The ministry's plant-protection service equips district teams that spray small fields by air, and buys by open tender.
We need the frame of a spraying quadcopter, with tank, pumps and flight electronics. Drives, batteries, nozzles and cameras come under other contracts.

1. Quantity: 2,000 a year.
2. It carries 30 L (30 kg), can be filled from either side through at least 70 mm clear, and delivers 10 L/min to two 500 W atomisers under the rear rotors, on 8 mm hose.
3. Four drives, 2.1 kg each, clamp on round 50 mm ends, with the rotor axis 52 mm from the end. Propellers are 1,092 mm across; their discs stay 150 mm apart. Each drive pulls up to 334 N. Nothing may break at 500 N.
4. Nozzles and camera weigh 2 kg together. The camera (0.3 kg) takes two M3 screws, 48 mm apart.
5. Battery: 58.8 V, up to 240 × 140 × 320 mm and 11 kg, with a latch and a groove (21 wide, 9 deep) on each side and its socket underneath, all 42 mm behind its middle. It gives 180 A in hover and 480 A for seconds. It is changed without tools.
6. Without battery it stows in a rack bay of 1,250 × 700 × 800 mm (height last). One person readies it without tools. The autopilot must know that each arm is locked, and a lock that works loose must not open.
7. Mass as delivered: at most 20 kg.
8. It lands fully loaded at 2 g, with 150 mm clear under tank and plumbing. Tank and battery stay put under 1 g in any direction.
9. Pesticide, dust and washing down; electronics to IP67.
10. Depots have hand tools only. The tank must come out with the covers on. Structural arm parts must fit any corner.
11. The maker builds farm and light aviation equipment. It has machining, welding, composites, sheet metal and printing, and regular suppliers of forgings, mouldings, extrusions, castings, springs, textiles, rubber and electronics.

The designer's answer:

**What the frame has to carry**

1. **Loads.** I estimate the frame at 16.4 kg. With 30 kg of liquid, an 11 kg pack, 8.4 kg of drives and 2 kg of nozzles and camera, take-off mass is about 68 kg. Hover is 68 × 9.81 / 4 = 167 N a rotor, so the drives' 334 N is twice hover and the 500 N proof load three times.

2. **Rotor positions.** The rotors stand 1,532 mm apart across and 1,285 mm fore and aft. The closest discs are 1,285 − 1,092 = 193 mm apart. The frame is then 1,645 × 1,388 mm over its tube ends, so it must fold to fit the rack.

**Four long arms in a narrow rack**

3. **Fold direction.** The arms fold sideways about vertical pins, through 128°, until they lie along the body. Folding down fails: the tubes reach 753 mm from pivots only 390 and 458 mm above the ground.

4. **Two arm heights.** Front arms stand at 458 mm and rear arms at 390 mm, so folded 50 mm tubes pass with an 18 mm gap. The folded frame is 1,106 mm long and 597 mm wide over the levers. With all arms at one height, one tube a side would have to pass outside the other's lever, 87 mm further out, making about 770 mm, over the limit. Four TPU clips with 44 mm mouths snap round the folded tubes.

5. **Tube.** Each arm is a carbon tube, 50 × 46 mm. Where it leaves its sleeve it sees 334 N × 583 mm = 195 N·m, or 56 MPa on 3,480 mm³. Aluminium of the same section would add 1 kg over four arms.

6. **Pivot.** A 12 mm hardened stainless pin runs in two flanged bushes, whose shanks are centred 49 mm apart. At full thrust 334 N × 701 mm = 234 N·m puts 4.8 kN on each bush and bends the pin to about 210 MPa; hardened 420 yields above 1,000. The bush flanges are the thrust bearings, with 0.1 mm of play a side. The pin stands 14 mm off the tube's axis, which moves the folded tube outward, to 16 mm from the tank.

7. **Lock.** A plug-in pin or a plain latch leaves play. I use a lever and link that pull the arm onto a seat and pass dead centre by 4.4°. The link is set to 900 N. It acts 67 mm from the pivot, so it holds the arm shut with 60 N·m. Its line passes 2 mm from the lever's pivot, which keeps the lever shut with 1.8 N·m. A sprung catch also hooks the lever to the tube, so lost preload doesn't free it. A ferrite magnet (380 mT) in the catch works a Hall switch in the tube, which closes at 28 mT and opens at 22. With the catch hooked, the magnet is 1.9 mm from the switch's element and gives it 0.159 × 380 = 60 mT; unhooked, it is about 5 mm away and gives 0.041 × 380 = 16 mT. A neodymium magnet of that size, three times as strong, would report an unhooked arm as locked.

**Bending across an open body**

8. **Ring of beams.** Two side rails and two crossbeams, all 30 × 45 × 2.5 mm 6061 box, leave the middle open for tank and battery. At the crossbeam's deck bolts the moment is at most 334 N × 681 mm = 227 N·m, about 71 MPa beside the holes. A welded ring would need straightening to bring four pivots true, and a bent beam couldn't be replaced. Mine is bolted.

9. **Corner blocks.** Each block joins two beams, the arm's fork and a leg. It is die-cast A380. I estimate 75 MPa and 4 mm of rise at the rotor at full thrust, still to be tested. Glass-filled nylon has about a tenth of the stiffness, so the same shape would rise some 40 mm. Turning a block over moves its fork from the front height to the rear one, so two hands serve four corners.

**Thirty litres and a battery inside the ring**

10. **Tank.** The HDPE tank hangs through the ring, 306 mm wide between rails 320 mm apart, and widens to 390 mm above them. Standing on the rails, the same tank would be 246 mm higher and the frame 935 mm tall. Rubber seats carry its weight; four M6 screws hold it fore and aft. The front bracket has slots for the moulding's scatter. Two necks, one a side, have 84 mm mouths.

11. **Liquid.** Outlet, filter, flowmeter and both pumps sit on the sump's rear wall. The pump inlets are level with the outlet, and air leaves through ports at the top. Hoses run inside the rear arms.

12. **Battery.** The pack drops between two guides behind the tank, onto a blade plug. Its latches and a strap hold it.

13. **Current.** Two copper busbars in a sealed rear box join the pack's inlet (250 A, 500 A for 30 s) to four 150 A outlets. Flat drive cables bend round a guide of 18 mm radius in each arm root, then run as a loose coil in the tube, which pays out what folding takes.

14. **Electronics.** Controller, receiver and signal board sit in a second sealed box under the canopy. Both boxes hang by gasketed rims under sheet decks and have membrane vents.

**Standing on rough ground**

15. **Legs.** Each side has one bent 28 × 2.5 mm tube with two rubber feet and a raised middle. At 2 g a foot takes 334 N, which bends the knee by about 36 N·m, or 31 MPa. Two braces tie the sides together.

**Making**

- Blocks, arm roots and leg mounts: die-cast A380, 4,000 to 8,000 of each shape a year. Ribs instead of thick walls, draft, cored holes; only fits and holes are machined. Powder-coated.
- Beams and braces: sawn tube, drilled, anodised; beam ends milled. Legs: bent tube.
- Decks, trays and tank bracket: laser-cut 5052, bent where needed.
- Levers, catches and their keepers, tube bulkheads, guides, tee clamps and nose bracket: moulded PA6-GF30; the bulkheads' side holes are then drilled and tapped. Covers: ASA. Boxes: flame-retardant PC-ABS. Caps, collars and tank outlet: PP. Arm clips and cap straps: TPU.
- Tank: rotomoulded, parted through both necks, which are then faced.
- Feet and seats: pressed EPDM. Gaskets: die-cut foam.
- Pivot, anchor and cross pins: turned, hardened, ground. Busbars: sawn copper, drilled, tinned.
- Circuit boards: FR4, etched and reflowed. Catch springs: coiled stainless wire.
- Bought: arm tubes, bushes, pumps, filter, flowmeter, connectors, controller, receiver, antennas, fasteners.

**Assembly and service**

1. Glue spacers through the beams, push the beams into the blocks on a flat jig, and fit 16 M5 bolts.
2. Add battery bay, clips and tank seats.
3. Build both electronics boxes open, close them, hang them and plug in the cables.
4. Build the landing gear and screw it under the blocks.
5. Press bushes into the roots, bond and rivet the tubes, screw in their end bulkheads, and hang each arm on its pin.
6. Fit and set each lock, then fix the catch's keeper where the shut lever puts it.
7. Fit the covers, then lower in the tank with its plumbing.

The tank lifts out after four screws, its plugs and its hoses.

**Check against the brief**

- 2,000 a year: met by the processes chosen.
- 30 L: to be tested by filling the first moulding.
- Filling: met, 81 mm clear inside the strainer's mouth, one neck a side.
- 10 L/min: to be tested; the pumps are rated at 8 L/min each, before filter and hose losses.
- 500 W for each atomiser: met, about 11 A from an empty pack, through 15 A poles.
- Drive seats and disc gap: met, 50 mm ends, 52 mm beyond the axis; 193 mm.
- 500 N: to be tested. Scaled up, the tube sees 84 MPa, the crossbeam 107, the pin about 310 and the block an estimated 113.
- Camera screws: met, 48 mm apart.
- Battery change: no tools needed, but room beside a full tank is not shown. The largest pack has 2 mm a side, but only 3 mm to the tank: the full tank's bulge is to be worked out, and the gap widened if it is more.
- Current: the connectors' ratings suffice; heating to be tested. Protection of the drive feeds is missed: they have no fuses, and the pack's own protection must pass 480 A, four times one feed's share, so a chafed cable could burn before it trips. The 14 AWG wires to the power board, which carry 23 A, are unfused too and need their own fuse at the busbars. Before release for flight each feed needs a fuse at the busbars, sized never to blow in normal flight, and the rear box needs room for it: the power board stands only 12 mm above the busbars. Still to be worked out are the fuse's rating and delay, for 45 A in hover and 120 A for seconds, the short-circuit current that it must break at 58.8 V, and the box's new layout.
- Stowed size: to be tested with the drives fitted; the bare frame takes 1,106 × 597 × 689 mm.
- Readied by one person without tools: no tools needed; the hand force at clips and levers is to be tested.
- Lock signal: met by calculation, 60 mT with the catch hooked and 16 without, for a switch that closes at 28 and opens at 22. An arm that folds in flight brings down 68 kg, so the spread of magnets, switches and gaps is to be tested.
- Loose lock stays shut: to be tested under vibration. The nylon levers creep, so how much of the links' 900 N they keep must be measured, and a resetting interval fixed.
- Mass: 16.4 kg estimated, perhaps 17.7 with these castings. Within 20 kg, to be weighed; the heavier figure takes thrust to just under twice the weight.
- 2 g landing: to be tested by dropping.
- Ground clearance: met, 165 mm under the filter bowl.
- 1 g on tank and battery: to be tested, above all the inserts in the polyethylene.
- IP67: to be tested on both boxes, and on the pumps, flowmeter and antennas outside them.
- Pesticide, dust and washing down: not shown. Solvents in some sprays swell the EPDM seals and can crack ASA and PC-ABS. The buyer must be asked which products are sprayed, samples of the seals and plastics soaked in them, and those that fail changed. Hinges and locks are to be tested with dust and hosing.
- Hand tools only: met for screwed parts. A damaged arm tube is replaced with its root, to which it is bonded.
- Tank out with covers on: not shown. It lifts straight up, but only 2 mm behind the canopy, while the bracket's slots allow for 4 mm of scatter. The canopy's rear edge must be cut back to clear a long tank.
- Arm parts for any corner: met, for finished arms too. The end bulkhead must stand upright and takes a hose union only at the rear, so glued in it would tie an arm to its corner. Two M3 screws hold it, opposite each other, with their heads sunk into the tube's wall, clear of the drive's clamp. With the drive off, a depot can turn the bulkhead or swap it.

The model still lacks the fuses for the drive feeds and the power board's wires, the room for them, and the cut-back canopy edge.

design.py (build123d, millimetres) builds the pieces and their assembly, and ends with product, the parts list, where each made piece names the folder of its shop programs. Its other words: bodies: what moves as one, the first standing still; joins: how the copies of a body hold; joints: a tree, each at 0 in the pose drawn; stops: copies that meet at the end of a range; loops: pins that close a linkage; springs: their two ends; cables: drawn only; order: each copy with the way it comes from, and how far; show: about six seconds of the product at work; slings: cloth or cord fast to two bodies; bends: pressed aside as the other moves; carries: the load of its use; yearly: how many are made in a year; spec: the ratings, loads, sizes and flows of such a product; drives: what moves each axis; tools: tool points with their payload. Part 1 of 4:

FILE: design.py
"""Airframe of a 30 L crop-spraying quadcopter with four sideways-folding arms. The nose points to -y."""

import math
from functools import cache

from build123d import *


# Moulding
DRAFT = 1
LONG_DRAFT = 0.6
WALL = 4  # glass-filled nylon
RIB = 2.4
SKIN = 2.5  # covers
SKIN_R = SKIN / 2  # in their inside corners
SHUT_OFF = 3  # the least lean of an opening's edge, where steel shuts on steel
LEAD_IN = 0.5

# Die casting
CAST_WALL, CAST_RIB, CAST_FLOOR, CAST_R = 3.5, 2, 2.8, 1.2
POCKET_DRAFT = 2
CAST_STOCK = 0.3  # a side, on what is machined

# Arms. u runs out along an arm, v to the side to which it folds, both from the fold pivot
PIVOT_X, PIVOT_Y = 222, 200
FRONT_ARM_Z, REAR_ARM_Z = 458, 390
SWEEP = 38
FOLD = 90 + SWEEP
TUBE_D, TUBE_WALL = 50, 2
TUBE_V = -14
TUBE_FROM, TUBE_TO = 20, 753
ROTOR_U = 701  # where the drives' axes will stand
TUBE_NOTCH = 5
BUNG_U, BUNG_L, BUNG_T = 708, 14, 3  # its face is within a finger's reach of the tube's end
BUNG_PLAY, BUNG_SCREW_Z, BUNG_HEAD_D, BUNG_HEAD_R = 0.15, -8.5, 5.5, TUBE_D / 2 - 0.2  # the heads are sunk into the tube, clear of the drive's clamp
DRIVE_SOCKET, DRIVE_SOCKET_Z, DRIVE_SOCKET_BOLT, UNION_D, UNION_Z = (24, 14), 7, 16.5, 14, -11.5
ROOT_H, ROOT_W = 58, 60
ROOT_FROM, ROOT_TO = 6, 78
ROOT_FOLD_V, ROOT_SEAT_V = TUBE_V + ROOT_W / 2, TUBE_V - ROOT_W / 2
ROOT_GAP, ROOT_WAY_D = 37, 44  # between the cheeks of the tail, and the cables' way behind the tube
SOCKET_D, SOCKET_CAST = TUBE_D + 0.1, TUBE_D - 2.3  # bored, and as cast at its floor
SLEEVE_D, SLEEVE_TO = 55, 118
RIVET_U, RIVET_ANGLE, RIVET_HOLE = 98, 35, 4.1
PIN_D, PIN_BORE, PIN_PLAY, SMALL_CHAMFER = 8, 8.03, 0.03, 0.4
PIVOT_D, PIVOT_BORE = 12, 12.03
PIVOT_HEAD_D, PIVOT_HEAD_H = 16, 3
PIVOT_SEAT, SEAT_D = 39, 18.5  # spot faces for the pin's head and its washer, which the folded tubes pass
PIVOT_THREAD, PIVOT_PLAY = 12, 0.3  # its screw seats on the pin's end, and so can't squeeze the fork
BUSH_D, BUSH_L, BUSH_FLANGE_D, BUSH_FLANGE_T = 14, 12, 20, 1  # the flanges are the thrust bearings
PAD_D, PAD_Z, FORK_PLAY = 22, 30, 0.1  # the root's milled pads under the flanges
GUIDE_R, GUIDE_AT = 18, (2, -2)  # the wall round which cable and hose bend when the arm is folded
GLUE_GAP = 0.15  # on the diameter

# Toggle lock
ANCHOR = (20, -65)  # u, v on the block
LEVER_AT = (62, -61)  # u, v on the root
CROSS_AT = (66, 11.5)  # on the lever, 4.4 degrees past dead centre
LEVER_H, LEVER_END_H, LEVER_R, LEVER_L, LEVER_TAB = 43, 17, 12, 118, 150
LUG_R = 9
LINK_SLOT, LEVER_SLOT, SLOT_END = 7.2, 11, 84  # the stud swings out through the lever's back
CROSS_L, CROSS_FLAT, FLAT_W = 19, 3.2, 8
ANCHOR_L, ANCHOR_HEAD_D, ANCHOR_HEAD_H, ANCHOR_SLOT = 28, 11, 2, (1.5, 1)  # the slot lies along the thread for the stud
STUD_L, STUD_AF, STUD_THREAD = 100, 6, 8

# Safety catch, in the lever's plan. The tip is pressed toward the tube to free the lever
TIP_AT, TIP_PIN_D, CATCH_SWING, CATCH_W = (98, 10), 4, 18, 10.4
TUBE_FACE = TUBE_V - TUBE_D / 2 - LEVER_AT[1]
KEEPER_X, KEEPER_TOP, KEEPER_LIP = (100, 117), 18.8, (96, 16.4)
KEEPER_RIVET, KEEPER_END, KEEPER_SPOT_D, KEEPER_SPOT = 124, 130.5, 8.8, TUBE_FACE - (SLEEVE_D - TUBE_D) / 2  # the rivet lies under the finger tab
CATCH_BITE, CATCH_PLAY, CATCH_TAIL = 2, 0.3, 21.1
SPRING_AT, SPRING_D, SPRING_WIRE, SPRING_COILS, SPRING_L, SPRING_FREE, SPRING_PIP = (87.5, 5.2), 5.5, 0.7, 7, 11.3, 14.3, 3.6
MAGNET_D, MAGNET_T, HALL_D, HALL_L = 6, 3, 6, 8  # the magnet works the switch only when the lever is shut and the catch hooked
HALL_U = LEVER_AT[0] + SPRING_AT[0]

# Centre frame
FRAME_Z = (FRONT_ARM_Z + REAR_ARM_Z) / 2
BEAM_W, BEAM_H, BEAM_WALL, BEAM_R = 30, 45, 2.5, 3.5
BEAM_TOP, BEAM_BOTTOM = FRAME_Z + BEAM_H / 2, FRAME_Z - BEAM_H / 2
BEAM_END_H, BEAM_END_IN, BEAM_CUT_D = 44.5, 3, 16  # the ends are milled to this height, from just inside the sockets' mouths
RAIL_X, RAIL_END, RAIL_MOUTH = 175, 174, 118
CROSS_Y, CROSS_END, CROSS_MOUTH = 255, 178, 118
RAIL_BOLTS, CROSS_BOLTS = (131, 161), (131, 165)
DECK_BOLT = 85
CLIP_Y, CLIP_W, CLIP_R, CLIP_MOUTH, CLIP_LIP, CLIP_TAB = 104, 24, 34, 44, 21, 4
CLIP_GRADE = "Shore 64 D, 250 MPa"  # a softer one would let the folded arm go
SPACER_D, SPACER_HOLE = 8, 8.1  # glued through both walls, it keeps a bolt from crushing its beam
LIMITER_L, LIMITER_HOLE = CLIP_TAB + 1, SPACER_D - 0.3  # the flanged sleeve that keeps it from crushing a clip's tab
SOCKET_PLAY, LAND_PLAY = (0.5, 0.4), (0.4, 0.1)  # across and in height, of a beam in its cast socket and between that socket's milled lands
SOCKET_SIDE, LAND_W, SIDE_LAND_W, SIDE_LAND_Z = 3.2, 13, 3, 12.5

# Hinge block, about the pivot of the front right arm
BLOCK_H, BLOCK_LOW = 82, -76
BLOCK_PART = -10  # parting line
CHEEK_Z = PAD_Z + BUSH_FLANGE_T + FORK_PLAY
FORK_CAST = 30.2  # half of the fork at its root, as cast; it widens by the draft, which leads the root in
FORK_CUT_D, FORK_CUT_V = 100, 38  # the side cutter's sweep over the thrust faces
CHEEK_U, SEAT_U, SEAT_WALL = 70, 45, 5
PIVOT_SHANK = 2 * PIVOT_SEAT + PIVOT_PLAY
NODE_IN, NODE_OUT, NODE_FRONT, NODE_REAR = -86, -28, -40, PIVOT_Y - RAIL_END
NODE_TOP, NODE_BOTTOM = 30, -56  # its floor continues the sockets' lower walls
GUSSET_V = -17  # the face of the gusset under the lower cheek
HAUNCH_H, HAUNCH_L = 42, 36  # the webs that tie the sockets to the node
SEAL_Y, SEAL_SIZE = -24, (14, 36)
DRIVE_CABLE, SENSOR_Z = (7, 16), -4.5  # a flat cable; it crosses the fold at the height of its socket, and the hose at its union's
ANTENNA_AT = (-56, -8)
DRAIN_AT, DRAIN_D = (-68, -16), 6  # on the rear blocks the antenna's cable goes through it
HOLDER_H, HOLDER_R, HOLDER_IN = 32, 12, -44
TAP_L = 13  # M4 threads for the leg mounts and antennas

# Landing gear
LEG_D, LEG_WALL = 28, 2.5
LEG_R = 62  # as tight as the alloy bends
TRACK, SPLAY, LEG_RAKE = 500, 14, 30
FOOT_D, FOOT_BORE, FOOT_L, FOOT_Y = 46, 27.2, 80, 220
MOUNT_Y = 207  # where a leg passes the height of the rear mounts
MOUNT_Z = (FRONT_ARM_Z + BLOCK_LOW, REAR_ARM_Z - BLOCK_H / 2)  # front, rear
KNEE_Z = 142
SKID = [(71, 73), (158, 0), (314, 0)]  # its rear half: y, height over the feet's axis
MOUNT_D, MOUNT_T, MOUNT_FLOOR, MOUNT_SEAT = 35, 4, 12, 19
MOUNT_L, MOUNT_BOLTS = (72, 44), ((25, 52), (30,))  # front, rear
MOUNT_BORE = LEG_D + 0.1
MOUNT_PLANS = ([(-23, 0), (-22.7, 12), (-3, 28), (44.5, 28), (45, 0)], [(-30, 0), (-29.7, 16), (-10, 28), (2, 28), (23.8, 10), (24, 0)])  # half of each flange
MOUNT_SCREWS = [[(x, side * y) for x, y in half for side in (1, -1)] for half in (((3, 22.5), (39, 22.5)), ((-4, 22.5), (-24, 11)))]
BRACE_D, BRACE_WALL = 22, 1.5
BRACE_Z = 182  # the tees stand clear of the knees' bends
TEE_D, TEE_L, TEE_NECK_D, TEE_REACH, TEE_BOLT, BRACE_GAP = 32, 58, 27, 48, 39, 19
TEE_EAR_T, TEE_SLIT, TEE_BORE, TEE_SOCKET = 8, 2, LEG_D, 22.3
TEE_GATE = (-21.8, -23.2)  # a flat for the mould's gate
TEE_SCREWS = [(25.5, 18.5), (20, -18.5)]  # along and across the brace

# Tank. Each lobe: half of its front view (x, z), its side view (y, z), half of its plan (x, y), then facets by three points
TANK_WALL, TANK_R = 3, 9
TANK_PART = -33  # parting line, through both necks
TANK_FRONT, TANK_REAR, SUMP_REAR, TANK_SEAT = -201, 90, -10, 472
TANK_FACE = TANK_FRONT + 1
TANK_X, BROW_Y, BROW_Z, BROW_SLOPE = 195, -166, 599, 32


def on_brow(y):
    return (y, BROW_Z + (y - BROW_Y) * math.tan(math.radians(BROW_SLOPE)))


CHAMFER_FACET = [(166, -128, 622), (196, -116, 592), (166, -200, 568)]
SHOULDER = ([(40, 637), (62, 637), (184, 613), (TANK_X, 598), (TANK_X, 530), (13, 530), (13, 612)], [(BROW_Y, 490), on_brow(BROW_Y), on_brow(-112), (-33, 642), (56, 629), (68, 604), (68, 490)], None, CHAMFER_FACET)
BROW = ([(0, 622), (130, 622), (TANK_X, 590), (TANK_X, 504), (0, 504)], [(-199, 512), (-199, 563), on_brow(BROW_Y), on_brow(-127), (68, 612), (68, 490), (-140, 490)], None, CHAMFER_FACET)
CROWN = ([(0, 633), (70, 633), (70, 590), (0, 590)], [(-124, 590), (-124, 618), (-58, 632), (-14, 632), (60, 610), (60, 590)], None)  # the floor of the channel between the necks
BROW_RIDGE = ([(0, 620), (110, 620), (110, 530), (0, 530)], [(TANK_FRONT, 520), on_brow(TANK_FRONT), on_brow(-150), (-120, 520)], None, [(82, BROW_Y, BROW_Z), (88, -199, 562), (65, TANK_FRONT, 577)])
BROW_EDGE = ([(100, 615), (180, 615), (180, 530), (100, 530)], [(-200, 522), (-200, 569), (-163, 600), (-120, 522)], None, [(128, BROW_Y, BROW_Z), (142, -200, 569), (125, -199, 562)], CHAMFER_FACET)
BELLY = ([(0, 570), (TANK_X, 570), (TANK_X, TANK_SEAT), (0, TANK_SEAT)], [(-154, 580), (-154, 528), (-124, 460), (22, 460), (48, 518), (48, 580)], None)
HAUNCH = ([(0, 560), (TANK_X, 560), (TANK_X, 487), (0, 487)], [(-60, 580), (-60, 470), (68, 470), (68, 580)], None)
GUSSETS = [([(0, 530), (186, 530), (186, 497), (134, 445), (0, 445)], [(-153, 530), (-113, 440), (4, 440), (50, 496), (50, 530)], None),  # under the belly
           ([(0, 545), (180, 545), (180, 470), (0, 470)], [(-197, 545), (-197, 470), (-100, 470), (-100, 545)], None, [(111, -199, 499), (144, -140, 496), (161, -150, 516)]),
           ([(0, 525), (165, 525), (165, 450), (0, 450)], [(-10, 525), (-10, 450), (67, 450), (67, 525)], None, [(156, 18, 479), (118, 68, 479), (172, 30, 499)])]
TANK_FEET_Y = (-110, 10)
TANK_FEET = [([(120, 520), (TANK_X, 520), (TANK_X, 455), (176, 455), (120, 478)], [(y - 25, 520), (y - 25, 488), (y - 5, 448), (y + 5, 448), (y + 25, 488), (y + 25, 520)], None) for y in TANK_FEET_Y]
TRUNK = ([(0, 590), (153, 590), (153, 255), (0, 255)], [(TANK_FACE, 555), (TANK_FACE, 310), (-170, 290), (-30, 258), (TANK_REAR, 308), (TANK_REAR, 567), (44, 588), (-120, 600)],
         [(0, -220), (100, -220), (156, -118), (156, 18), (100, TANK_REAR + 2), (0, TANK_REAR + 2)])
SUMP = ([(0, 340), (153, 340), (153, 245), (126, 205), (0, 200)], [(-197, 350), (-197, 265), (-168, 227), (-110, 208), (SUMP_REAR, 200), (SUMP_REAR, 350)], [(0, -220), (100, -220), (156, -118), (156, 10), (0, 10)],
        [(100, -172, 234), (153, -100, 262), (120, -197, 288)], [(100, -168, 231), (124, -50, 206), (153, -100, 256)])
TANK_BOLTS, TANK_BOLT_HOLE, TANK_SLOT = {"rear": (60, 385), "front": (85, 340)}, 8, 8  # x and z; holes and slots leave room for the moulding's scatter
OUTLET_Z, OUTLET_D, OUTLET_BOLT, STEM_D, OUTLET_MOUTH = 225, 20, 21, 12, 15
OUTLET_GASKET, OUTLET_GAP, COLLAR_D = 3, 2, 7  # collars round the screws stop a gasket's squeeze
OUTLET_SLOT = 1.5  # the outlet's screws stand in slots, for the scatter of the tank's inserts
OUTLET_FLANGE = (2 * OUTLET_BOLT + OUTLET_SLOT + 14, 30)
DRAIN_Y, DRAIN_PLUG_D = -48, 16  # in the sump's floor
PUMP_X, PORT_Y, PUMP_OUTLET = 68, 78, (0, -19)  # the inlets are level with the tank's outlet, and each outlet is at the top of its volute
PUMP_EARS, LINK_D, HOSE_D, ELBOW_L = [(31, -6), (-31, -6)], 10, 8, 26
FILTER_TO = 42
BIG_WASHER_D, BIG_WASHER_T, WASHER_T = 18, 1.6, 1
INSERT_D, INSERT_L, BIG_INSERT_D, BIG_INSERT_L = 5, 8, 8, 12
INSERT_FLANGE_D, INSERT_FLANGE_T = 14, 1  # the sheet is clamped to it, so that a screw can't jack its insert out of the tank

# Fillers, measured down from the middle of a cap's top
CAP_X, CAP_Z, CAP_TILT = 134, 676, 11
CAP_D, CAP_H, CAP_GRIP_D, CAP_T = 115, 21, 118, 3
VENT_D, VENT_L = 10.4, 6  # the pilot for the breather's M12 x 1.5
CAP_FINS, CAP_GRIPS = 4, 8
NECK_D, NECK_TOP, NECK_MOUTH, NECK_FACED, NECK_SEAT = 102.6, -5, 84, 0.5, 107.9  # the neck's fits leave room for 1% of scatter
CAP_PITCH, THREAD_Z, THREAD_TURNS, THREAD_FLANK, THREAD_RAMP = 6, -17, 1.4, 15, 16  # both ends run out over so many degrees
NECK_CREST, THREAD_W, CAP_CREST, CAP_BORE = 108.8, 1.4, 105, 111
CAP_LAND, GROOVE_D, GROOVE_W, GROOVE_Z = (-19, -17, -8.4), 110.6, 1.6, THREAD_Z + 0.3  # the cap's thread is turned in, for want of an unscrewing core
CAP_CHAMFER = 2  # on the thread's inner end, so that it runs out in no feather edge
CAP_GASKET, SPONGE_GRADE = 3, "closed-cell EPDM sponge, 50 kPa at 25%"  # squeezed to 2
RING_D, RING_BORE, RING_H = 113, 109, 14
LUG_W, LUG_H, LUG_Z, LUG_BITE = 30, 4.5, -29, 1.2
STRAP_W, STRAP_T, STRAP_EYE, STRAP_PIN = 12, 2, 20.6, (63, -30)

# Canopy. Rows: y, then x and z of ridge, valley, both sides of the step, shoulder and the foot of its chamfer
CANOPY_REAR, CANOPY_LIP, CANOPY_CHIN, CANOPY_W = -203, 356, 336, 377
CANOPY_ROWS = [(CANOPY_REAR, (66, 571), (86, 558), (126, 558), (140, 561), (166, 562), 532),
               (-265, (61, 547), (83, 531), (126, 529), (140, 531), (166, 531), 503),
               (-327, (56, 520), (79, 501), (126, 497), (140, 500), (165, 500), 474),
               (-389, (51, 488), (75, 465), (126, 459), (140, 468), (165, 468), 444),
               (-451, (45, 450), (71, 423), (126, 416), (140, 436), (164, 436), 412)]
CANOPY_CROWN = 4
BADGE_W, BADGE_Y, BADGE_Z, BADGE_DEEP = 56, -211, 563, 0.6  # the recess for a label, and the height at which it runs out
CANOPY_PLAN = [(0, -450), (45, -446), (73, -427), (164, -387), (192, -347)]
CANOPY_TUCK_Z, CANOPY_TUCK = 380, (48, 48, 54, 46, 4)  # how far each corner of the plan falls back in 50 below
CANOPY_SCREWS = [(135, -333), (84, -362)]
NOSE_W, NOSE_LOW, NOSE_Y, NOSE_LEAN, NOSE_BACK = 73, 290, -415, 12, -312
NOSE_SCREWS = [(43, -352), (43, -324)]
CAMERA_HOLES = [(24, 307)]  # x and z, for two M3

# Rear cover. Lobes as for the tank
COVER_LOW, COVER_DECK = 422, 462
POD = ([(128, 527), (200, 527), (200, 380), (128, 380)], [(130, 380), (130, 500), (168, 523), (209, 527), (290, 481), (290, 380)], [(134, 142), (172, 142), (191, 156), (191, 286), (134, 286)])
RAMP = ([(100, 560), (170, 560), (170, 380), (100, 380)], [(140, 380), (140, 508), (200, 537), (226, 530), (262, 490), (262, 380)], [(129, 150), (147, 150), (147, 258), (129, 258)])
BRIDGE = ([(0, 520), (170, 520), (170, 380), (0, 380)], [(230, 380), (230, 506), (252, 503), (280, 468), (280, 380)], [(0, 236), (160, 236), (160, 279), (0, 279)])
TAIL = ([(0, COVER_DECK), (200, COVER_DECK), (200, 380), (0, 380)], [(200, 380), (200, 470), (352, 470), (405, 451), (405, 380)], [(0, 245), (186, 245), (186, 284), (97, 401), (0, 401)])
STUB_D, STUB_TOP = 40, 557
COVER_VALLEYS = [(0, 278, COVER_DECK), (130, 237, 470), (166, 229, 516)]  # a point of each rounded inside corner: behind and before the bridge, and round the stub
COVER_SCREWS = [(70, 300), (70, 335)]

# Electronics boxes, hung under two decks
DECK_T, RIM_W, RIM_T = 2.5, 12, 3
FOAM_T, RIM_GAP = 3, 2
AVIONICS_PLAN = [(0, -277), (170, -277), (170, -342), (148, -365), (62, -398), (0, -398)]
AVIONICS_SCREWS = [(55, -283), (164, -283), (164, -339), (60, -392)]
AVIONICS_FLOOR = 359
POWER_PLAN = [(0, 277), (140, 277), (140, 331), (92, 394), (0, 394)]
POWER_SCREWS = [(45, 283), (134, 283), (134, 329), (89, 388), (0, 388)]
POWER_FLOOR = 386
GLANDS_FRONT = [(x, -306) for x in (-60, -30, 0, 30, 60)]
GLANDS_REAR = [(x, 305) for x in (-88, -60, -32, 32, 60, 88)]
M12_HOLE = 12.2
VENTS, LINK_ANTENNAS, CAMERA_SOCKET = [(0, -345), (0, 305)], [(135, -303), (-135, -303)], (-58, -345)
BUS_Y, BUS_PITCH, BUS_SIZE, BUS_POST, BUS_HOLE = 347, 18, (162, 14, 3), 10, 6.6  # 2.1 A/mm2 in hover
OUTLETS_X, OUTLET_W, INLET_W, PANEL_L, PANEL_BOLT, PANEL_H, CABLE_PLUG_H = (-74, -46, 46, 74), 22, 40, 34, 22, 10, 24
PLUG_GRIP = 0.06
BOARD_T, BOARD_HOLE = 1.6, 3.7
SIGNAL_BOARD, SIGNAL_AT, SIGNAL_HOLES = (80, 50), (96, -322), (72, 42)
SENSOR_PLUGS, TRUNK_PLUG, CONTROLLER_PLUG, RECEIVER_PLUG = [(122, -303), (112, -303)], (84, -304), (84, -340), (111, -341)
CAMERA_PLUG = (123, -341)
POWER_BOARD, POWER_AT, POWER_HOLES, POWER_POST = (130, 54), (0, BUS_Y), (120, 44), 25
AUX_PLUGS = [(x, 326) for x in (-49, -37, -24, 2, 32, 49)]  # one for each gland
DRIVE_PLUGS, NOZZLE_PLUGS, FEED_TERMINALS = [(x, 337) for x in (-56, -42, 42, 56)], [(-40, 366), (40, 366)], [(10, 364), (-10, 364)]
BOARD_POST = 18
TRAY_SIZE, TRAY_AT, TRAY_HOLES, DAMPER, DAMPER_POST = (68, 58), (0, -349), (54, 44), 15, 13
RECEIVER_AT, RECEIVER_BOLT = (-96, -318), 34

# Battery bay
PACK = (240, 140, 320)  # the largest pack; it has a groove and a latch on each side, and its socket in a recess below
BAY_W, BAY_SIDE, BAY_LIP, BAY_Y = PACK[0] + 4 + 2 * DECK_T, 100, 27, (124, 232)
TONGUE_W, BAY_LIP_W = 224, 2 * (RAIL_X + 13)
BAY_CHAMFER, BAY_CHAMFER_FROM = 0.3, 7  # on the edges that a hand or the strap meets; up the sides, from this height
SEAT_Y, SEAT_L = -49, 74
GUIDE_Y, GUIDE_W, GUIDE_T, GUIDE_L, GUIDE_FOOT, GUIDE_BOLTS = 205, 20, 10, 120, 6, (18, 48, 90)
GUIDE_CATCH = (12, 60, 78)  # width, and heights over the tray's underside, of the window under whose top the pack's latch hooks
PLUG_Y, PLUG_SIZE, PLUG_BOLT, PLUG_TAIL = 205, (64, 24, 28), 40, (40, 20, 28)
WEBBING_Y, WEBBING_Z, WEBBING_W, WEBBING_T = 163, 84, 25, 1.2

CENTRED_UP = (Align.CENTER, Align.CENTER, Align.MIN)
CENTRED_DOWN = (Align.CENTER, Align.CENTER, Align.MAX)


def sin(degrees):
    return math.sin(math.radians(degrees))


def cos(degrees):
    return math.cos(math.radians(degrees))


def tan(degrees):
    return math.tan(math.radians(degrees))


def turned(point, degrees):
    return (point[0] * cos(degrees) - point[1] * sin(degrees), point[0] * sin(degrees) + point[1] * cos(degrees))


def swept(u, v):
    """A point of the open arm, in the block's plan."""
    return turned((u, v), -SWEEP)


def both_sides(half):
    """The whole outline, or pattern, of which half lies at +x."""
    return [*half, *((-x, y) for x, y in reversed(half) if x)]


def box_points(x0, x1, y0, y1):
    return [(x0, y0), (x1, y0), (x1, y1), (x0, y1)]


def corners(at, size):
    return box_points(at[0] - size[0] / 2, at[0] + size[0] / 2, at[1] - size[1] / 2, at[1] + size[1] / 2)


def anticlockwise(points):
    twice_area = sum(a[0] * b[1] - b[0] * a[1] for a, b in zip(points, [*points[1:], points[0]]))
    return list(points) if twice_area > 0 else list(points)[::-1]


def inset(points, by):
    """The polygon with every side moved inward."""
    points, out = anticlockwise(points), []
    for a, b, c in zip([points[-1], *points], points, [*points[1:], points[0]]):
        p, q = (Vector(*b) - Vector(*a)).normalized(), (Vector(*c) - Vector(*b)).normalized()
        shift = Vector(-p.Y - q.Y, p.X + q.X) * (by / (1 + p.dot(q)))
        out.append((b[0] + shift.X, b[1] + shift.Y))
    return out


def outline(points, radius=0):
    """A polygon as a face, its corners rounded."""
    face = Face(Wire.make_polygon([(*p, 0) for p in anticlockwise(points)]))
    return face.fillet_2d(radius, face.vertices()) if radius else face


def drafted(face, height, draft):
    """A prism on a face of the xy plane, which narrows by the draft toward that height."""
    foot, by = face.outer_wire(), abs(height) * tan(draft)
    if not draft:
        return Solid.extrude(face, (0, 0, height))
    if foot.edges().filter_by(GeomType.LINE, reverse=True):
        return Solid.make_loft([foot, Pos(0, 0, height) * foot.offset_2d(-by, Kind.INTERSECTION)], ruled=True)
    points = anticlockwise([tuple(edge @ 0)[:2] for edge in foot.order_edges()])
    return Solid.make_loft([Wire.make_polygon([(*p, z) for p in ring]) for ring, z in ((points, 0), (inset(points, by), height))], ruled=True)


def pad(profile, start, end, draft=0.0, plane=Plane.XY, mode=Mode.ADD):
    """Extrudes a profile from start to end along the plane's normal; with draft it narrows on the way."""
    add([plane.offset(start) * drafted(face, end - start, draft) for face in profile.faces()], mode=mode)


def pocket(profile, start, end, draft=0.0, plane=Plane.XY):
    pad(profile, start, end, draft, plane, Mode.SUBTRACT)


def parted(profile, low, parting, high, draft=DRAFT, plane=Plane.XY):
    """A pad that is widest at the mould's parting line."""
    pad(profile, parting, high, draft, plane)
    pad(profile, parting, low, draft, plane)


def bore(d, start, end, mode=Mode.SUBTRACT, d_end=None):
    """A round hole, or with Mode.ADD a boss, between two points."""
    axis = Vector(end) - Vector(start)
    plane = Plane(start, z_dir=axis)
    add(Solid.make_cone(d / 2, d_end / 2, axis.length, plane) if d_end else Solid.make_cylinder(d / 2, axis.length, plane), mode=mode)


def boss(d, start, end, draft=0.0):
    bore(d, start, end, Mode.ADD, draft and d - 2 * tan(draft) * (Vector(end) - Vector(start)).length)


def lead_in(d, mouth, inward):
    """The chamfer at the mouth of a bore."""
    return Solid.make_cone(d / 2 + LEAD_IN, d / 2 - 1, LEAD_IN + 1, Plane(mouth, z_dir=inward))


def nearest_edge(shape, point):
    return min(shape.edges(), key=lambda edge: edge.distance_to(point))


def blunted(points, shortest=1.6):
    """The polygon without its shortest sides, which the draft would close."""
    points = anticlockwise(points)
    for k, (a, b, c) in enumerate(zip([points[-1], *points], points, [*points[1:], points[0]])):
        convex = (b[0] - a[0]) * (c[1] - b[1]) >= (b[1] - a[1]) * (c[0] - b[0])
        if convex and len(points) > 3 and min(math.dist(a, b), math.dist(b, c)) < shortest:
            return blunted([*points[:k], *points[k + 1:]], shortest)
    return points


def eased(points, radius):
    """A polygon as a face, with those corners rounded that have room for it."""
    face, roomy = outline(points), []
    for a, b, c in zip([points[-1], *points], points, [*points[1:], points[0]]):
        p, q = Vector(*b) - Vector(*a), Vector(*c) - Vector(*b)
        if p.get_angle(q) > 50 and radius * tan(p.get_angle(q) / 2) < 0.4 * min(p.length, q.length):
            roomy.append(face.vertices().sort_by_distance(b)[0])
    return face.fillet_2d(radius, roomy) if radius and roomy else face


def cells(points, ribs=(), posts=(), rim=CAST_RIB + 0.5, least=25):
    """The pockets of a casting's ribbed face: what its rim, ribs (point, angle) and posts leave.
    A post is a point, a diameter, and the stems (angle, length) that tie it to its neighbours."""
    with BuildSketch() as sketch:
        add(outline(inset(points, rim)))
        for at, angle in ribs:
            with Locations(at):
                Rectangle(600, CAST_RIB, rotation=angle, mode=Mode.SUBTRACT)
        for at, d, stems in posts:
            with Locations(at):
                RegularPolygon(d / 2, 8, major_radius=False, rotation=22.5 + (stems[0][0] if stems else 0), mode=Mode.SUBTRACT)
                for angle, length in stems:
                    Rectangle(length, d, rotation=angle, align=(Align.MIN, Align.CENTER), mode=Mode.SUBTRACT)
    pockets = [face for face in sketch.faces() if face.area > max(least, 1.1 * face.outer_wire().length)]
    return Compound([eased(blunted([tuple(edge @ 0)[:2] for edge in face.outer_wire().order_edges()], 2.4), CAST_R) for face in pockets])


def rounded_lobe(lobe, radius, wall=0.0, parting=None, plan_from=None):
    """A convex body from its three views, with all edges rounded; with wall, the room inside it.
    parting: the y from which the front view tapers both ways; plan_from: the z from which the plan tapers upward."""
    sides = []
    for a, b, c in lobe[3:]:
        normal = (Vector(b) - Vector(a)).cross(Vector(c) - Vector(a)).normalized()
        normal *= math.copysign(1, normal.dot(Vector(1, -0.6, 0)))  # facets look outward or forward
        sides += [(Vector(a[0] * side, *a[1:]), Vector(normal.X * side, normal.Y, normal.Z)) for side in ((1,) if lobe[0][0][0] else (1, -1))]
    for view, points in zip("yxz", lobe):
        if not points:
            continue
        points = anticlockwise(both_sides(points) if view != "x" and points[0][0] == 0 else points)
        for a, b in zip(points, [*points[1:], points[0]]):
            n = Vector(b[1] - a[1], a[0] - b[0]).normalized()
            if view == "x":
                sides.append((Vector(0, *a), Vector(0, n.X, n.Y)))
            elif view == "z":
                sides.append((Vector(*a, plan_from or 0), Vector(n.X, n.Y, tan(DRAFT) if plan_from else 0).normalized()))
            else:
                sides += [(Vector(a[0], parting or 0, a[1]), Vector(n.X, way * tan(DRAFT), n.Y).normalized()) for way in ((1, -1) if parting else (0,))]
    core = Solid.make_box(2000, 2000, 2000, Plane((-1000, -1000, -500)))
    for point, normal in sides:
        if max((Vector(v) - point).dot(normal) for v in core.vertices()) > 0.05 - radius:
            core = core.split(Plane(point - normal * radius, z_dir=normal), Keep.BOTTOM)
    return core.offset_3d([], radius - wall, kind=Kind.ARC)


# ---------------------------------------------------------------- tank and fillers

FILLERS = [Pos(side * CAP_X, TANK_PART, CAP_Z) * Rot(0, side * CAP_TILT, 0) * Rot(0, 0, 90 - 90 * side) for side in (1, -1)]
SUMP_INSERTS = [*((side * OUTLET_BOLT, SUMP_REAR, OUTLET_Z) for side in (1, -1)), *((side * PUMP_X + x, SUMP_REAR, OUTLET_Z - y) for side in (1, -1) for x, y in PUMP_EARS)]
TANK_INSERTS = [((side * x, y, z), (0, way, 0)) for (x, z), y, way in ((TANK_BOLTS["rear"], TANK_REAR, 1), (TANK_BOLTS["front"], TANK_FACE, -1)) for side in (1, -1)]  # mouth, and the way out
FLOOR_SLOPE = Vector(0, *SUMP[1][4]) - Vector(0, *SUMP[1][3])
DRAIN_PLACE = Plane(Vector(0, *SUMP[1][4]) + FLOOR_SLOPE * ((DRAIN_Y - SUMP_REAR) / FLOOR_SLOPE.Y), x_dir=(1, 0, 0), z_dir=FLOOR_SLOPE.cross(Vector(1, 0, 0)))  # z runs out of the tank


def thread_turn(root_r, crest_r, crest_w, z, turns):
    """Part of a turn of the fillers' thread, from z upward, reaching 0.5 inside its root."""
    sunk, half = root_r - 0.5, crest_w / 2
    foot = half + (crest_r - sunk) * tan(THREAD_FLANK)
    section = Face(Wire.make_polygon([(sunk, 0, z - foot), (crest_r, 0, z - half), (crest_r, 0, z + half), (sunk, 0, z + foot)]))
    return Solid.sweep(section, Wire([Edge.make_helix(CAP_PITCH, CAP_PITCH * turns, root_r, center=(0, 0, z))]), is_frenet=True)


def neck_thread():
    """In two halves, each with a ramp at its free end."""
    halves, root, crest = [], NECK_D / 2, NECK_CREST / 2
    for k, way in enumerate((1, -1)):
        with BuildPart(mode=Mode.PRIVATE) as half:
            add(Rot(0, 0, 180 * THREAD_TURNS * k) * thread_turn(root, crest, THREAD_W, THREAD_Z + k * CAP_PITCH * THREAD_TURNS / 2, THREAD_TURNS / 2))
            ramp = [(root - 0.7, -1), (crest + 0.3, THREAD_RAMP), (crest + 6, THREAD_RAMP), (crest + 6, -1)]
            pocket(outline([turned((r, 0), 360 * THREAD_TURNS * k + way * angle) for r, angle in ramp]), -CAP_H, 0)
        halves.append(half.part)
    return halves


@cache
def tank_neck(wall):
    r, seat, top = NECK_D / 2 - wall, NECK_SEAT / 2 - wall, NECK_TOP + (wall and NECK_FACED - wall)
    with BuildPart() as neck:
        with BuildSketch(Plane.XZ.rotated((0, 0, 140))):
            with BuildLine():
                Polyline((0, -70), (0, top), (r - wall / 4, top), (r, top - 0.3 - wall / 4), (r, -CAP_H - wall * 0.45), (seat, -CAP_H - 2 - wall * 0.45), (seat, -43))
                flare_foot = (seat + (12 + wall) * (1 - cos(62)), -43 - (12 + wall) * sin(62))
                RadiusArc((seat, -43), flare_foot, -12 - wall)
                Polyline(flare_foot, (seat, -70), (0, -70))
            make_face()
        revolve(axis=Axis.Z)
        if not wall:
            add(neck_thread())
            with BuildPart(mode=Mode.PRIVATE) as lugs:
                with Locations((0, 0, LUG_Z)):
                    Cone(RING_BORE / 2 + LUG_BITE, seat - 0.1, LUG_H)
                    Box(LUG_W, 2 * RING_D, 2 * LUG_H, mode=Mode.INTERSECT)
            add(lugs.part)
    return neck.part


def insert_seat(mouth, way, d, length, wall):
    """The blind pocket for an insert, or with wall the boss that closes round it."""
    seat = Solid.make_cylinder(d / 2 + wall, length + 2 + wall)
    if wall:
        seat = seat.fillet(wall, seat.edges().sort_by(Axis.Z)[-1:]) + Solid.make_cone(d / 2 + wall + 2.1, d / 2 + wall - 0.5, 2.6, Plane.XY.offset(wall))
    return Plane(Vector(mouth) + Vector(way), z_dir=-Vector(way)) * seat


@cache
def tank_body(wall=0.0):
    """The tank's outside, or with wall the room in it."""
    lobes = (TRUNK, SUMP, BELLY, HAUNCH, BROW, BROW_RIDGE, *GUSSETS, CROWN, SHOULDER, BROW_EDGE, *TANK_FEET)
    lobes = [rounded_lobe(lobe, TANK_R, wall + 0.04 * k, TANK_PART) for k, lobe in enumerate(lobes)]  # staggered, so that no two faces coincide
    necks = [place * tank_neck(wall) for place in FILLERS]
    seats = [*(insert_seat(mouth, (0, 1, 0), INSERT_D, INSERT_L, wall) for mouth in SUMP_INSERTS), *(insert_seat(mouth, way, BIG_INSERT_D, BIG_INSERT_L, wall) for mouth, way in TANK_INSERTS)]
    with BuildPart() as body:
        for lobe in (*lobes, *(lobe.mirror(Plane.YZ) for lobe in lobes[-4:]), *necks):
            add(lobe, clean=False)
        add(seats, clean=False, mode=Mode.SUBTRACT)
    return body.part


@cache
def make_tank():
    room, mouths = tank_body(TANK_WALL), [place * Solid.make_cylinder(NECK_MOUTH / 2, 12, Plane((0, 0, NECK_TOP - 8))) for place in FILLERS]
    outside = tank_body()
    with BuildPart() as tank:
        add(outside, clean=False)
        outlets = [Solid.make_cylinder(d / 2, 10, plane.offset(-7)) for d, plane in ((OUTLET_D, Plane((0, SUMP_REAR, OUTLET_Z), z_dir=(0, 1, 0))), (DRAIN_PLUG_D, DRAIN_PLACE))]
        add([room, *mouths, *outlets], clean=False, mode=Mode.SUBTRACT)
    return tank.part


# ---------------------------------------------------------------- covers

def canopy_section(row, wall):
    y, ridge, valley, step_in, step_out, shoulder, chamfer_z = row
    lean = (CANOPY_REAR - y) * tan(DRAFT)
    side, lip, drop = CANOPY_W / 2 - lean, CANOPY_LIP + lean / 2 - 1, wall * 0.15
    top = [(x, z - drop) for x, z in ((20, ridge[1] + CANOPY_CROWN), ridge, valley, step_in, step_out, shoulder, (side, chamfer_z))]
    half = [*top, (side, lip), (74, lip), (42, CANOPY_CHIN + lean / 2)]
    points = inset(both_sides(half), wall)
    edges = []
    ends = []
    for a, b, c in zip([points[-1], *points], points, [*points[1:], points[0]]):  # soften each crease
        a, b, c = (Vector(p[0], y, p[1]) for p in (a, b, c))
        reach = 16 if abs(b.X) < 30 else 3 - wall / 3
        ends.append((b + (a - b).normalized() * reach, b, b + (c - b).normalized() * reach))
    for (start, corner, end), after in zip(ends, [*ends[1:], ends[0]]):
        edges += [Edge.make_bezier(start, corner, end), Edge.make_line(end, after[0])]
    return Wire(edges)


@cache
def canopy_body(wall=0.0):
    """The canopy's outside, or with wall the room in it."""
    hood = Solid.make_loft([canopy_section(row, wall) for row in CANOPY_ROWS])
    plan = outline(inset(both_sides([*CANOPY_PLAN, (260, -150)]), wall), 8 - wall)
    tucked = outline(inset(both_sides([*((x, y + back) for (x, y), back in zip(CANOPY_PLAN, CANOPY_TUCK)), (260, -150)]), wall), 8 - wall)
    tuck = CANOPY_TUCK_Z + wall * 0.4
    with BuildPart() as body:
        pad(plan, tuck, 600)
        loft([Pos(0, 0, tuck) * plan, Pos(0, 0, tuck - 50) * tucked], ruled=True)
        add(hood, mode=Mode.INTERSECT)
        brow = [edge for edge in body.edges() if edge.center().Y < -345 and edge.bounding_box().min.Z > 420 and edge.bounding_box().size.Y < 42 and abs(edge.center().X) < 186]
        fillet(brow, SKIN_R if wall else 2)
        if wall:
            fillet(body.edges().filter_by(Plane.XY).filter_by_position(Axis.Z, tuck - 0.1, tuck + 0.1), SKIN_R)
        else:
            with BuildPart(mode=Mode.PRIVATE) as badge:
                pad(outline(box_points(-BADGE_W / 2, BADGE_W / 2, BADGE_Z, 590)), -CANOPY_ROWS[1][0], -BADGE_Y, DRAFT, Plane.XZ)
                add(Pos(0, 0, -BADGE_DEEP) * hood, mode=Mode.SUBTRACT)
            add(badge.part, mode=Mode.SUBTRACT)
    return body.part


@cache
def canopy_openings():
    """What is left open for the hinge blocks, the avionics box and the nose bracket; all of it widens to the rear by the shut-off's lean or more."""
    with BuildPart() as openings:
        hinge = [(-190, 300), (-350, 300), (-338, 360), (-244, 369), (-242, 431), (-279, 433), (-279, 477), (-246, 480), (-241.5, 502), (-212, 505), (-190, 530)]
        pad(outline(hinge), -220, 220, plane=Plane.YZ)
        pocket(outline(both_sides([(173, -355), (173 - 170 * tan(SHUT_OFF), -185)])), 290, 540)
        with BuildPart(mode=Mode.PRIVATE) as under:
            notch = [(NOSE_W / 2 + 4 - 95 * tan(SHUT_OFF), -480), (NOSE_W / 2 + 4, -385)]
            pad(outline(both_sides([*notch, (66, -375), (78, -352), (122, -324), (178, -320), (180, -190)])), 300, 390)
            pad(outline([(-485, 290), (-485, 363.5), (-185, 363.5 + 300 * tan(SHUT_OFF)), (-185, 290)]), -200, 200, plane=Plane.YZ, mode=Mode.INTERSECT)
        add(under.part)
    return openings.part


@cache
def make_canopy(drilled=True):
    outside, room, openings = canopy_body(), canopy_body(SKIN), canopy_openings()
    with BuildPart() as canopy:
        add(outside)
        add(room, mode=Mode.SUBTRACT)
        add(openings, mode=Mode.SUBTRACT)
        for x, y in both_sides(CANOPY_SCREWS) if drilled else ():
            bore(4, (x, y, CANOPY_LIP - 5), (x, y, CANOPY_LIP + 6))
    return canopy.part


@cache
def cover_body(wall=0.0):
    """The rear cover's outside, or with wall the room in it."""
    middle = [rounded_lobe(lobe, 4, wall, plan_from=COVER_LOW) for lobe in (BRIDGE, TAIL)]
    right = [rounded_lobe(lobe, 4, wall, plan_from=COVER_LOW) for lobe in (POD, RAMP)]
    x, y = PIVOT_X + ANTENNA_AT[0], PIVOT_Y - ANTENNA_AT[1]
    with BuildPart() as stub:
        bore(STUB_D - 2 * wall + 2, (x, y, 508), (x, y, STUB_TOP - wall), Mode.ADD, STUB_D - 2 * wall - 7)
        fillet(stub.edges().sort_by(Axis.Z)[-1], 5 - wall)
    with BuildPart() as body:
        for lobe in (*middle, *right, stub.part, *(lobe.mirror(Plane.YZ) for lobe in (*right, stub.part))):
            add(lobe, clean=False)
    if wall:
        return body.part
    return body.part.fillet(SKIN_R, list(dict.fromkeys(nearest_edge(body.part, (side * x, y, z)) for x, y, z in COVER_VALLEYS for side in (1, -1))))


@cache
def cover_reliefs():
    """What is left open below the rear cover for the frame."""
    with BuildPart() as reliefs:
        pad(outline(box_points(-220, 220, 120, 430)), 370, COVER_LOW)
        pad(outline([(120, 400), (120, 456), (279, 456), (281, 400)]), -184, 184, plane=Plane.YZ)
        for side in (1, -1):
            pad(outline([(120, 400), (120, 456), (146, 456), (168, 467), (243, 467), (250, 400)]), side * 140, side * 220, plane=Plane.YZ)
    return reliefs.part


@cache
def cover_wells(wall):
    """The wells for the cover's screws: their outside, or with wall their hollow."""
    with BuildPart() as wells:
        for x, y in both_sides(COVER_SCREWS):
            bore(14 - 2 * wall, (x, y, BEAM_TOP + DECK_T + wall), (x, y, COVER_DECK - 1 + wall), Mode.ADD, 15 - 2 * wall)
            if not wall:
                bore(20, (x, y, COVER_DECK - SKIN), (x, y, COVER_DECK - 1), Mode.ADD)
                fillet(nearest_edge(wells.part, (x, y + 7, COVER_DECK - SKIN)), SKIN_R)
        if wall:
            fillet(wells.edges().group_by(Axis.Z)[0], SKIN_R / 2)
    return wells.part


@cache
def cover_windows():
    with BuildPart() as windows:
        add(cover_wells(SKIN))
        for x, y in both_sides(COVER_SCREWS):
            bore(4.5, (x, y, BEAM_TOP + DECK_T), (x, y, COVER_DECK), Mode.ADD)
    return windows.part


@cache
def make_rear_cover():
    outside, room, wells, openings = cover_body(), cover_body(SKIN), cover_wells(0), [cover_reliefs(), cover_windows()]
    with BuildPart() as cover:
        add(outside, clean=False)
        add(room, clean=False, mode=Mode.SUBTRACT)
        add(wells, clean=False)
        for opening in openings:
            add(opening, clean=False, mode=Mode.SUBTRACT)
    return cover.part


def make_cap(threaded=True):
    rim, land = CAP_BORE / 2, CAP_CREST / 2
    bore_side = [(rim, -CAP_H), (rim, CAP_LAND[0]), (land, CAP_LAND[1]), *([(land, CAP_LAND[2] - CAP_CHAMFER), (rim, CAP_LAND[2]), (rim, -CAP_T - 0.3), (land - 0.3, -CAP_T - 0.3)] if threaded else [])]
    with BuildPart() as cap:
        with BuildSketch(Plane.XZ) as section:
            Polygon((VENT_D / 2, 0), (44, 0), (CAP_D / 2 - 0.4, -0.8), (CAP_D / 2, -CAP_H), *bore_side, (land - 0.3, -CAP_T), (8.7, -CAP_T), (8.6, -VENT_L), (VENT_D / 2 + 0.06, -VENT_L), align=None)
            fillet([v for v in section.vertices() if v.X > 56 and v.Y > -2], 2)
        revolve(axis=Axis.Z)
        with BuildPart(mode=Mode.PRIVATE) as grips:
            bore(CAP_GRIP_D, (0, 0, -CAP_H), (0, 0, -4), Mode.ADD, CAP_GRIP_D - 1.2)
            bore(CAP_D - 2, (0, 0, -CAP_H), (0, 0, 0))
            for k in range(CAP_GRIPS):  # finger flats
                pocket(outline([turned(p, 360 / CAP_GRIPS * (k + 0.5)) for p in box_points(50, 65, -11, 11)]), 0, -CAP_H - 1, DRAFT)
        add(grips.part)
        for k in range(CAP_FINS):
            with BuildPart(mode=Mode.PRIVATE) as blade:
                pad(outline([(34, -2.5), (56, -2.5), (55.5, 4), (52, 5.5)], 1), -3, 3, plane=Plane.XZ)
                pad(outline(box_points(30, 60, -2.2, 2.2)), -2, 6, 4 * DRAFT, mode=Mode.INTERSECT)
            add(Rot(0, 0, 45 + 360 / CAP_FINS * k) * blade.part)
        for turn in (-0.75, 0, 0.75, 1.5) if threaded else ():  # the groove, in four lengths
            add(Rot(0, 0, 360 * turn) * thread_turn(land, GROOVE_D / 2, GROOVE_W, GROOVE_Z + turn * CAP_PITCH, 0.75 if turn < 1 else 0.25), mode=Mode.SUBTRACT)
    return cap.part


def ring_gap():
    """The room between the ring's ears."""
    return flare((0, STRAP_PIN[1]), (STRAP_W + 0.5, 2 * RING_H), 1, RING_D / 2 + 0.1, RING_D / 2 + 30, Plane.YZ)


def make_neck_ring():
    top, (pin_x, pin_z) = -CAP_H - 0.5, STRAP_PIN
    with BuildPart() as ring:
        bore(RING_D, (0, 0, top - RING_H), (0, 0, top), Mode.ADD, RING_D - 0.3)
        ears = outline([(53, pin_z - 5), (pin_x + 4, pin_z - 4), (pin_x + 4, pin_z + 3), (53, pin_z + 7)], 2)  # for the strap's pin
        parted(ears, -STRAP_W / 2 - 2.8, 0, STRAP_W / 2 + 2.8, plane=Plane.XZ)
        add(ring_gap(), mode=Mode.SUBTRACT)
        bore(RING_BORE + 0.3, (0, 0, top - RING_H), (0, 0, top), d_end=RING_BORE)
        for side in (1, -1):  # slots that take the neck's lugs
            pocket(outline(corners((0, LUG_Z + 0.25), (LUG_W + 1.4, LUG_H + 0.8)), 0.6), side * 60, side * 50, DRAFT, Plane.XZ)
        bore(2.95, (pin_x, -12, pin_z), (pin_x, 12, pin_z))
    return ring.part

def make_cap_strap():
    pin_x, pin_z = STRAP_PIN
    with BuildPart() as strap:
        with BuildSketch(Plane.XZ):
            with BuildLine():
                Polyline((50, 0), (9, 0), (9, STRAP_T), (50, STRAP_T))
                Bezier((50, STRAP_T), (77, STRAP_T), (83, pin_z - 1), (pin_x + 2, pin_z - 1))
                Line((pin_x + 2, pin_z - 1), (pin_x + 2, pin_z + 1))
                Bezier((pin_x + 2, pin_z + 1), (80, pin_z + 1), (75.5, 0), (50, 0))
            make_face()
            with Locations(STRAP_PIN):
                Circle(3.4)
                Circle(1.55, mode=Mode.SUBTRACT)
        extrude(amount=STRAP_W / 2, both=True)
        boss(32, (0, 0, 0), (0, 0, STRAP_T))
        bore(STRAP_EYE, (0, 0, 0), (0, 0, STRAP_T))
    return strap.part


def make_cap_gasket():
    """It snaps in behind the cap's thread."""
    with BuildPart() as gasket:
        with BuildSketch():
            Circle(CAP_CREST / 2 + 0.7)
            Circle(NECK_MOUTH / 2 + 6, mode=Mode.SUBTRACT)
        extrude(amount=CAP_GASKET)
    return gasket.part


def outlet_slots(width):
    """Round both of the outlet's screws."""
    with BuildSketch(mode=Mode.PRIVATE) as slots:
        with GridLocations(2 * OUTLET_BOLT, 0, 2, 1):
            SlotCenterToCenter(OUTLET_SLOT, width)
    return slots.sketch


def make_outlet():
    """Flange, pilot, and stem for a 12 mm push-in fitting; z runs out of the tank's wall."""
    with BuildPart() as outlet:
        parted(outline(corners((0, 0), OUTLET_FLANGE), 6), 0, 2, 4)
        boss(OUTLET_D - 0.6, (0, 0, 0), (0, 0, -7), DRAFT)
        bore(STEM_D + 0.22, (0, 0, 4), (0, 0, 23), Mode.ADD, STEM_D - 0.18)
        bore(8.4, (0, 0, -1), (0, 0, 23), d_end=9)
        bore(OUTLET_MOUTH - 0.3, (0, 0, -1), (0, 0, -7), d_end=OUTLET_MOUTH)
        pad(outlet_slots(COLLAR_D), 0, -OUTLET_GAP, DRAFT)
        for end in (-OUTLET_GAP, 4):
            pocket(outlet_slots(4.5), 2, end, -DRAFT)
    return outlet.part


def make_outlet_gasket():
    with BuildPart() as gasket:
        with BuildSketch():
            RectangleRounded(*OUTLET_FLANGE, 6)
            Circle(OUTLET_D / 2, mode=Mode.SUBTRACT)
            add(outlet_slots(COLLAR_D + 0.5), mode=Mode.SUBTRACT)
        extrude(amount=OUTLET_GASKET)
    return gasket.part


def make_tank_seat():
    height = TANK_SEAT - BEAM_TOP
    with BuildPart() as seat:
        pad(outline(corners((0, 0), (BEAM_W - 4, SEAT_L)), 4), 0, height, DRAFT)
        for k in (-1, 0, 1):
            pocket(outline(corners((0, k * 22), (14, 16)), 3), 0, height - 6, 2)
    return seat.part


# ---------------------------------------------------------------- hinges and locks

BEAM_DROP = FRAME_Z - FRONT_ARM_Z
LEG_WAY = Vector(tan(SPLAY), -tan(LEG_RAKE), -1).normalized()  # down the front right leg
LEG_AZIMUTH, LEG_TILT = math.degrees(math.atan2(LEG_WAY.Y, LEG_WAY.X)), LEG_WAY.get_angle(Vector(0, 0, -1))


def leg_x(z):
    return TRACK / 2 - (z - FOOT_D / 2) * tan(SPLAY)


def leg_y(z):
    return MOUNT_Y + (MOUNT_Z[1] - z) * tan(LEG_RAKE)


def mount_screws(rear):
    """Where a leg mount's screws enter the block: under it at the front, on its flat face at the rear."""
    x, y = leg_x(MOUNT_Z[rear]) - PIVOT_X, PIVOT_Y - leg_y(MOUNT_Z[rear])
    return [(x + dx, y + dy) for dx, dy in (turned(p, LEG_AZIMUTH) for p in MOUNT_SCREWS[rear])]


def wedge(plan, half_height, x_from):
    """A room of that plan, which opens toward +x by the draft."""
    with BuildPart(mode=Mode.PRIVATE) as room:
        rise = half_height + 200 * tan(DRAFT)
        pad(outline([(x_from, -half_height), (x_from + 200, -rise), (x_from + 200, rise), (x_from, half_height)]), -150, 150, plane=Plane.XZ)
        pad(outline(plan), -60, 60, mode=Mode.INTERSECT)
    return room.part


def flare(at, size, radius, start, end, plane, draft=LONG_DRAFT):
    """A rectangular room that widens from start to end by the draft."""
    grow = 2 * abs(end - start) * tan(draft)
    ends = [plane.offset(start) * outline(corners(at, size), radius), plane.offset(end) * outline(corners(at, (size[0] + grow, size[1] + grow)), radius + grow / 2)]
    return Solid.make_loft([face.outer_wire() for face in ends], ruled=True)


RAIL_AT, CROSS_AT_Y = RAIL_X - PIVOT_X, PIVOT_Y - CROSS_Y
SOCKETS = {"+Y": ((RAIL_AT, BEAM_DROP), -NODE_REAR, RAIL_MOUTH - PIVOT_Y, Plane.XZ), "-X": ((CROSS_AT_Y, BEAM_DROP), CROSS_END - PIVOT_X, CROSS_MOUTH - PIVOT_X, Plane.YZ)}
SOCKET_HOLES = [*((RAIL_AT, PIVOT_Y - y) for y in RAIL_BOLTS), *((x - PIVOT_X, CROSS_AT_Y) for x in CROSS_BOLTS)]
BLOCK_TAPS = [*((p, BLOCK_H / 2, -1) for p in mount_screws(1)), *((p, BLOCK_LOW, 1) for p in (*mount_screws(0), ANTENNA_AT))]  # place, face and the way in


def beam_socket(at, floor, mouth, plane, machined):
    """The room for a beam's end. Its walls have draft, but the beam lies on milled lands: one under each row of bolts, and two a side."""
    ribs = [corners(at, (LAND_W, 2 * BEAM_H)), *(corners((at[0], at[1] + side * SIDE_LAND_Z), (2 * BEAM_W, SIDE_LAND_W)) for side in (1, -1))]
    between = (BEAM_W + LAND_PLAY[0], BEAM_END_H + LAND_PLAY[1])
    less = 2 * (CAST_STOCK + (floor - mouth) * tan(LONG_DRAFT))
    with BuildPart(mode=Mode.PRIVATE) as lands:
        for points in ribs:
            pad(outline(points), floor, mouth + 3, LONG_DRAFT, plane)
        if machined:
            pocket(outline(corners(at, between)), floor, mouth, plane=plane)
        else:
            add(flare(at, [size - less for size in between], 2, floor, mouth, plane), mode=Mode.SUBTRACT)
        add(Solid.make_loft([plane.offset(z) * outline(corners(at, (BEAM_W + play, BEAM_H + play))).outer_wire() for z, play in ((mouth + 9, -2.2), (mouth + 3, 2.5))]), mode=Mode.SUBTRACT)
    return flare(at, (BEAM_W + SOCKET_PLAY[0], BEAM_H + SOCKET_PLAY[1]), 2, floor, mouth - 46, plane) - lands.solids()


@cache
def block_rooms(machined=True):
    """The rooms of the block that open sideways, by the way in which they open."""
    ax, ay = swept(*ANCHOR)
    seat_start, back = (NODE_OUT, (ROOT_SEAT_V - NODE_OUT * sin(SWEEP)) / cos(SWEEP)), ax - 9
    clevis = wedge([(NODE_OUT, 26), seat_start, swept(SEAT_U, ROOT_SEAT_V), swept(SEAT_U, ROOT_SEAT_V - 7), (20, -85), (140, -95), (140, 30)], FORK_CAST, NODE_OUT)
    link = wedge([(back, ay - 6.5), (ax - 5, ay - 8.6), (ax + 1.5, ay - 8.8), (ax + 32, ay - 45), (140, ay - 47), (140, ay + 44), (ax + 50, ay + 42), (ax + 12, ay + 19), (back, ay + 7)], LINK_SLOT / 2, back)
    seal = flare((SEAL_Y, 0), SEAL_SIZE, SEAL_SIZE[0] / 2 - 1, NODE_OUT - WALL, NODE_OUT, Plane.YZ, DRAFT)
    node = flare(((NODE_FRONT + NODE_REAR - 1) / 2, (NODE_TOP + NODE_BOTTOM) / 2), (NODE_REAR - NODE_FRONT - 2 * WALL - 1, NODE_TOP - NODE_BOTTOM), 4, NODE_OUT - WALL, -150, Plane.YZ, DRAFT)
    window = flare((RAIL_AT - 0.75, BEAM_DROP), (BEAM_W - 7.5, BEAM_H - 16), 6, WALL + 1.5 - NODE_REAR, -NODE_REAR, Plane.XZ, DRAFT)
    post = flare((mount_screws(0)[2][1], -45), (4.4, 20), 2, NODE_OUT + 3, NODE_OUT - WALL - 1, Plane.YZ, POCKET_DRAFT)  # cores the long post on the wall's other side
    return {"+X": [clevis, link, seal], "-X": [node, post, beam_socket(*SOCKETS["-X"], machined)], "+Y": [beam_socket(*SOCKETS["+Y"], machined), window]}
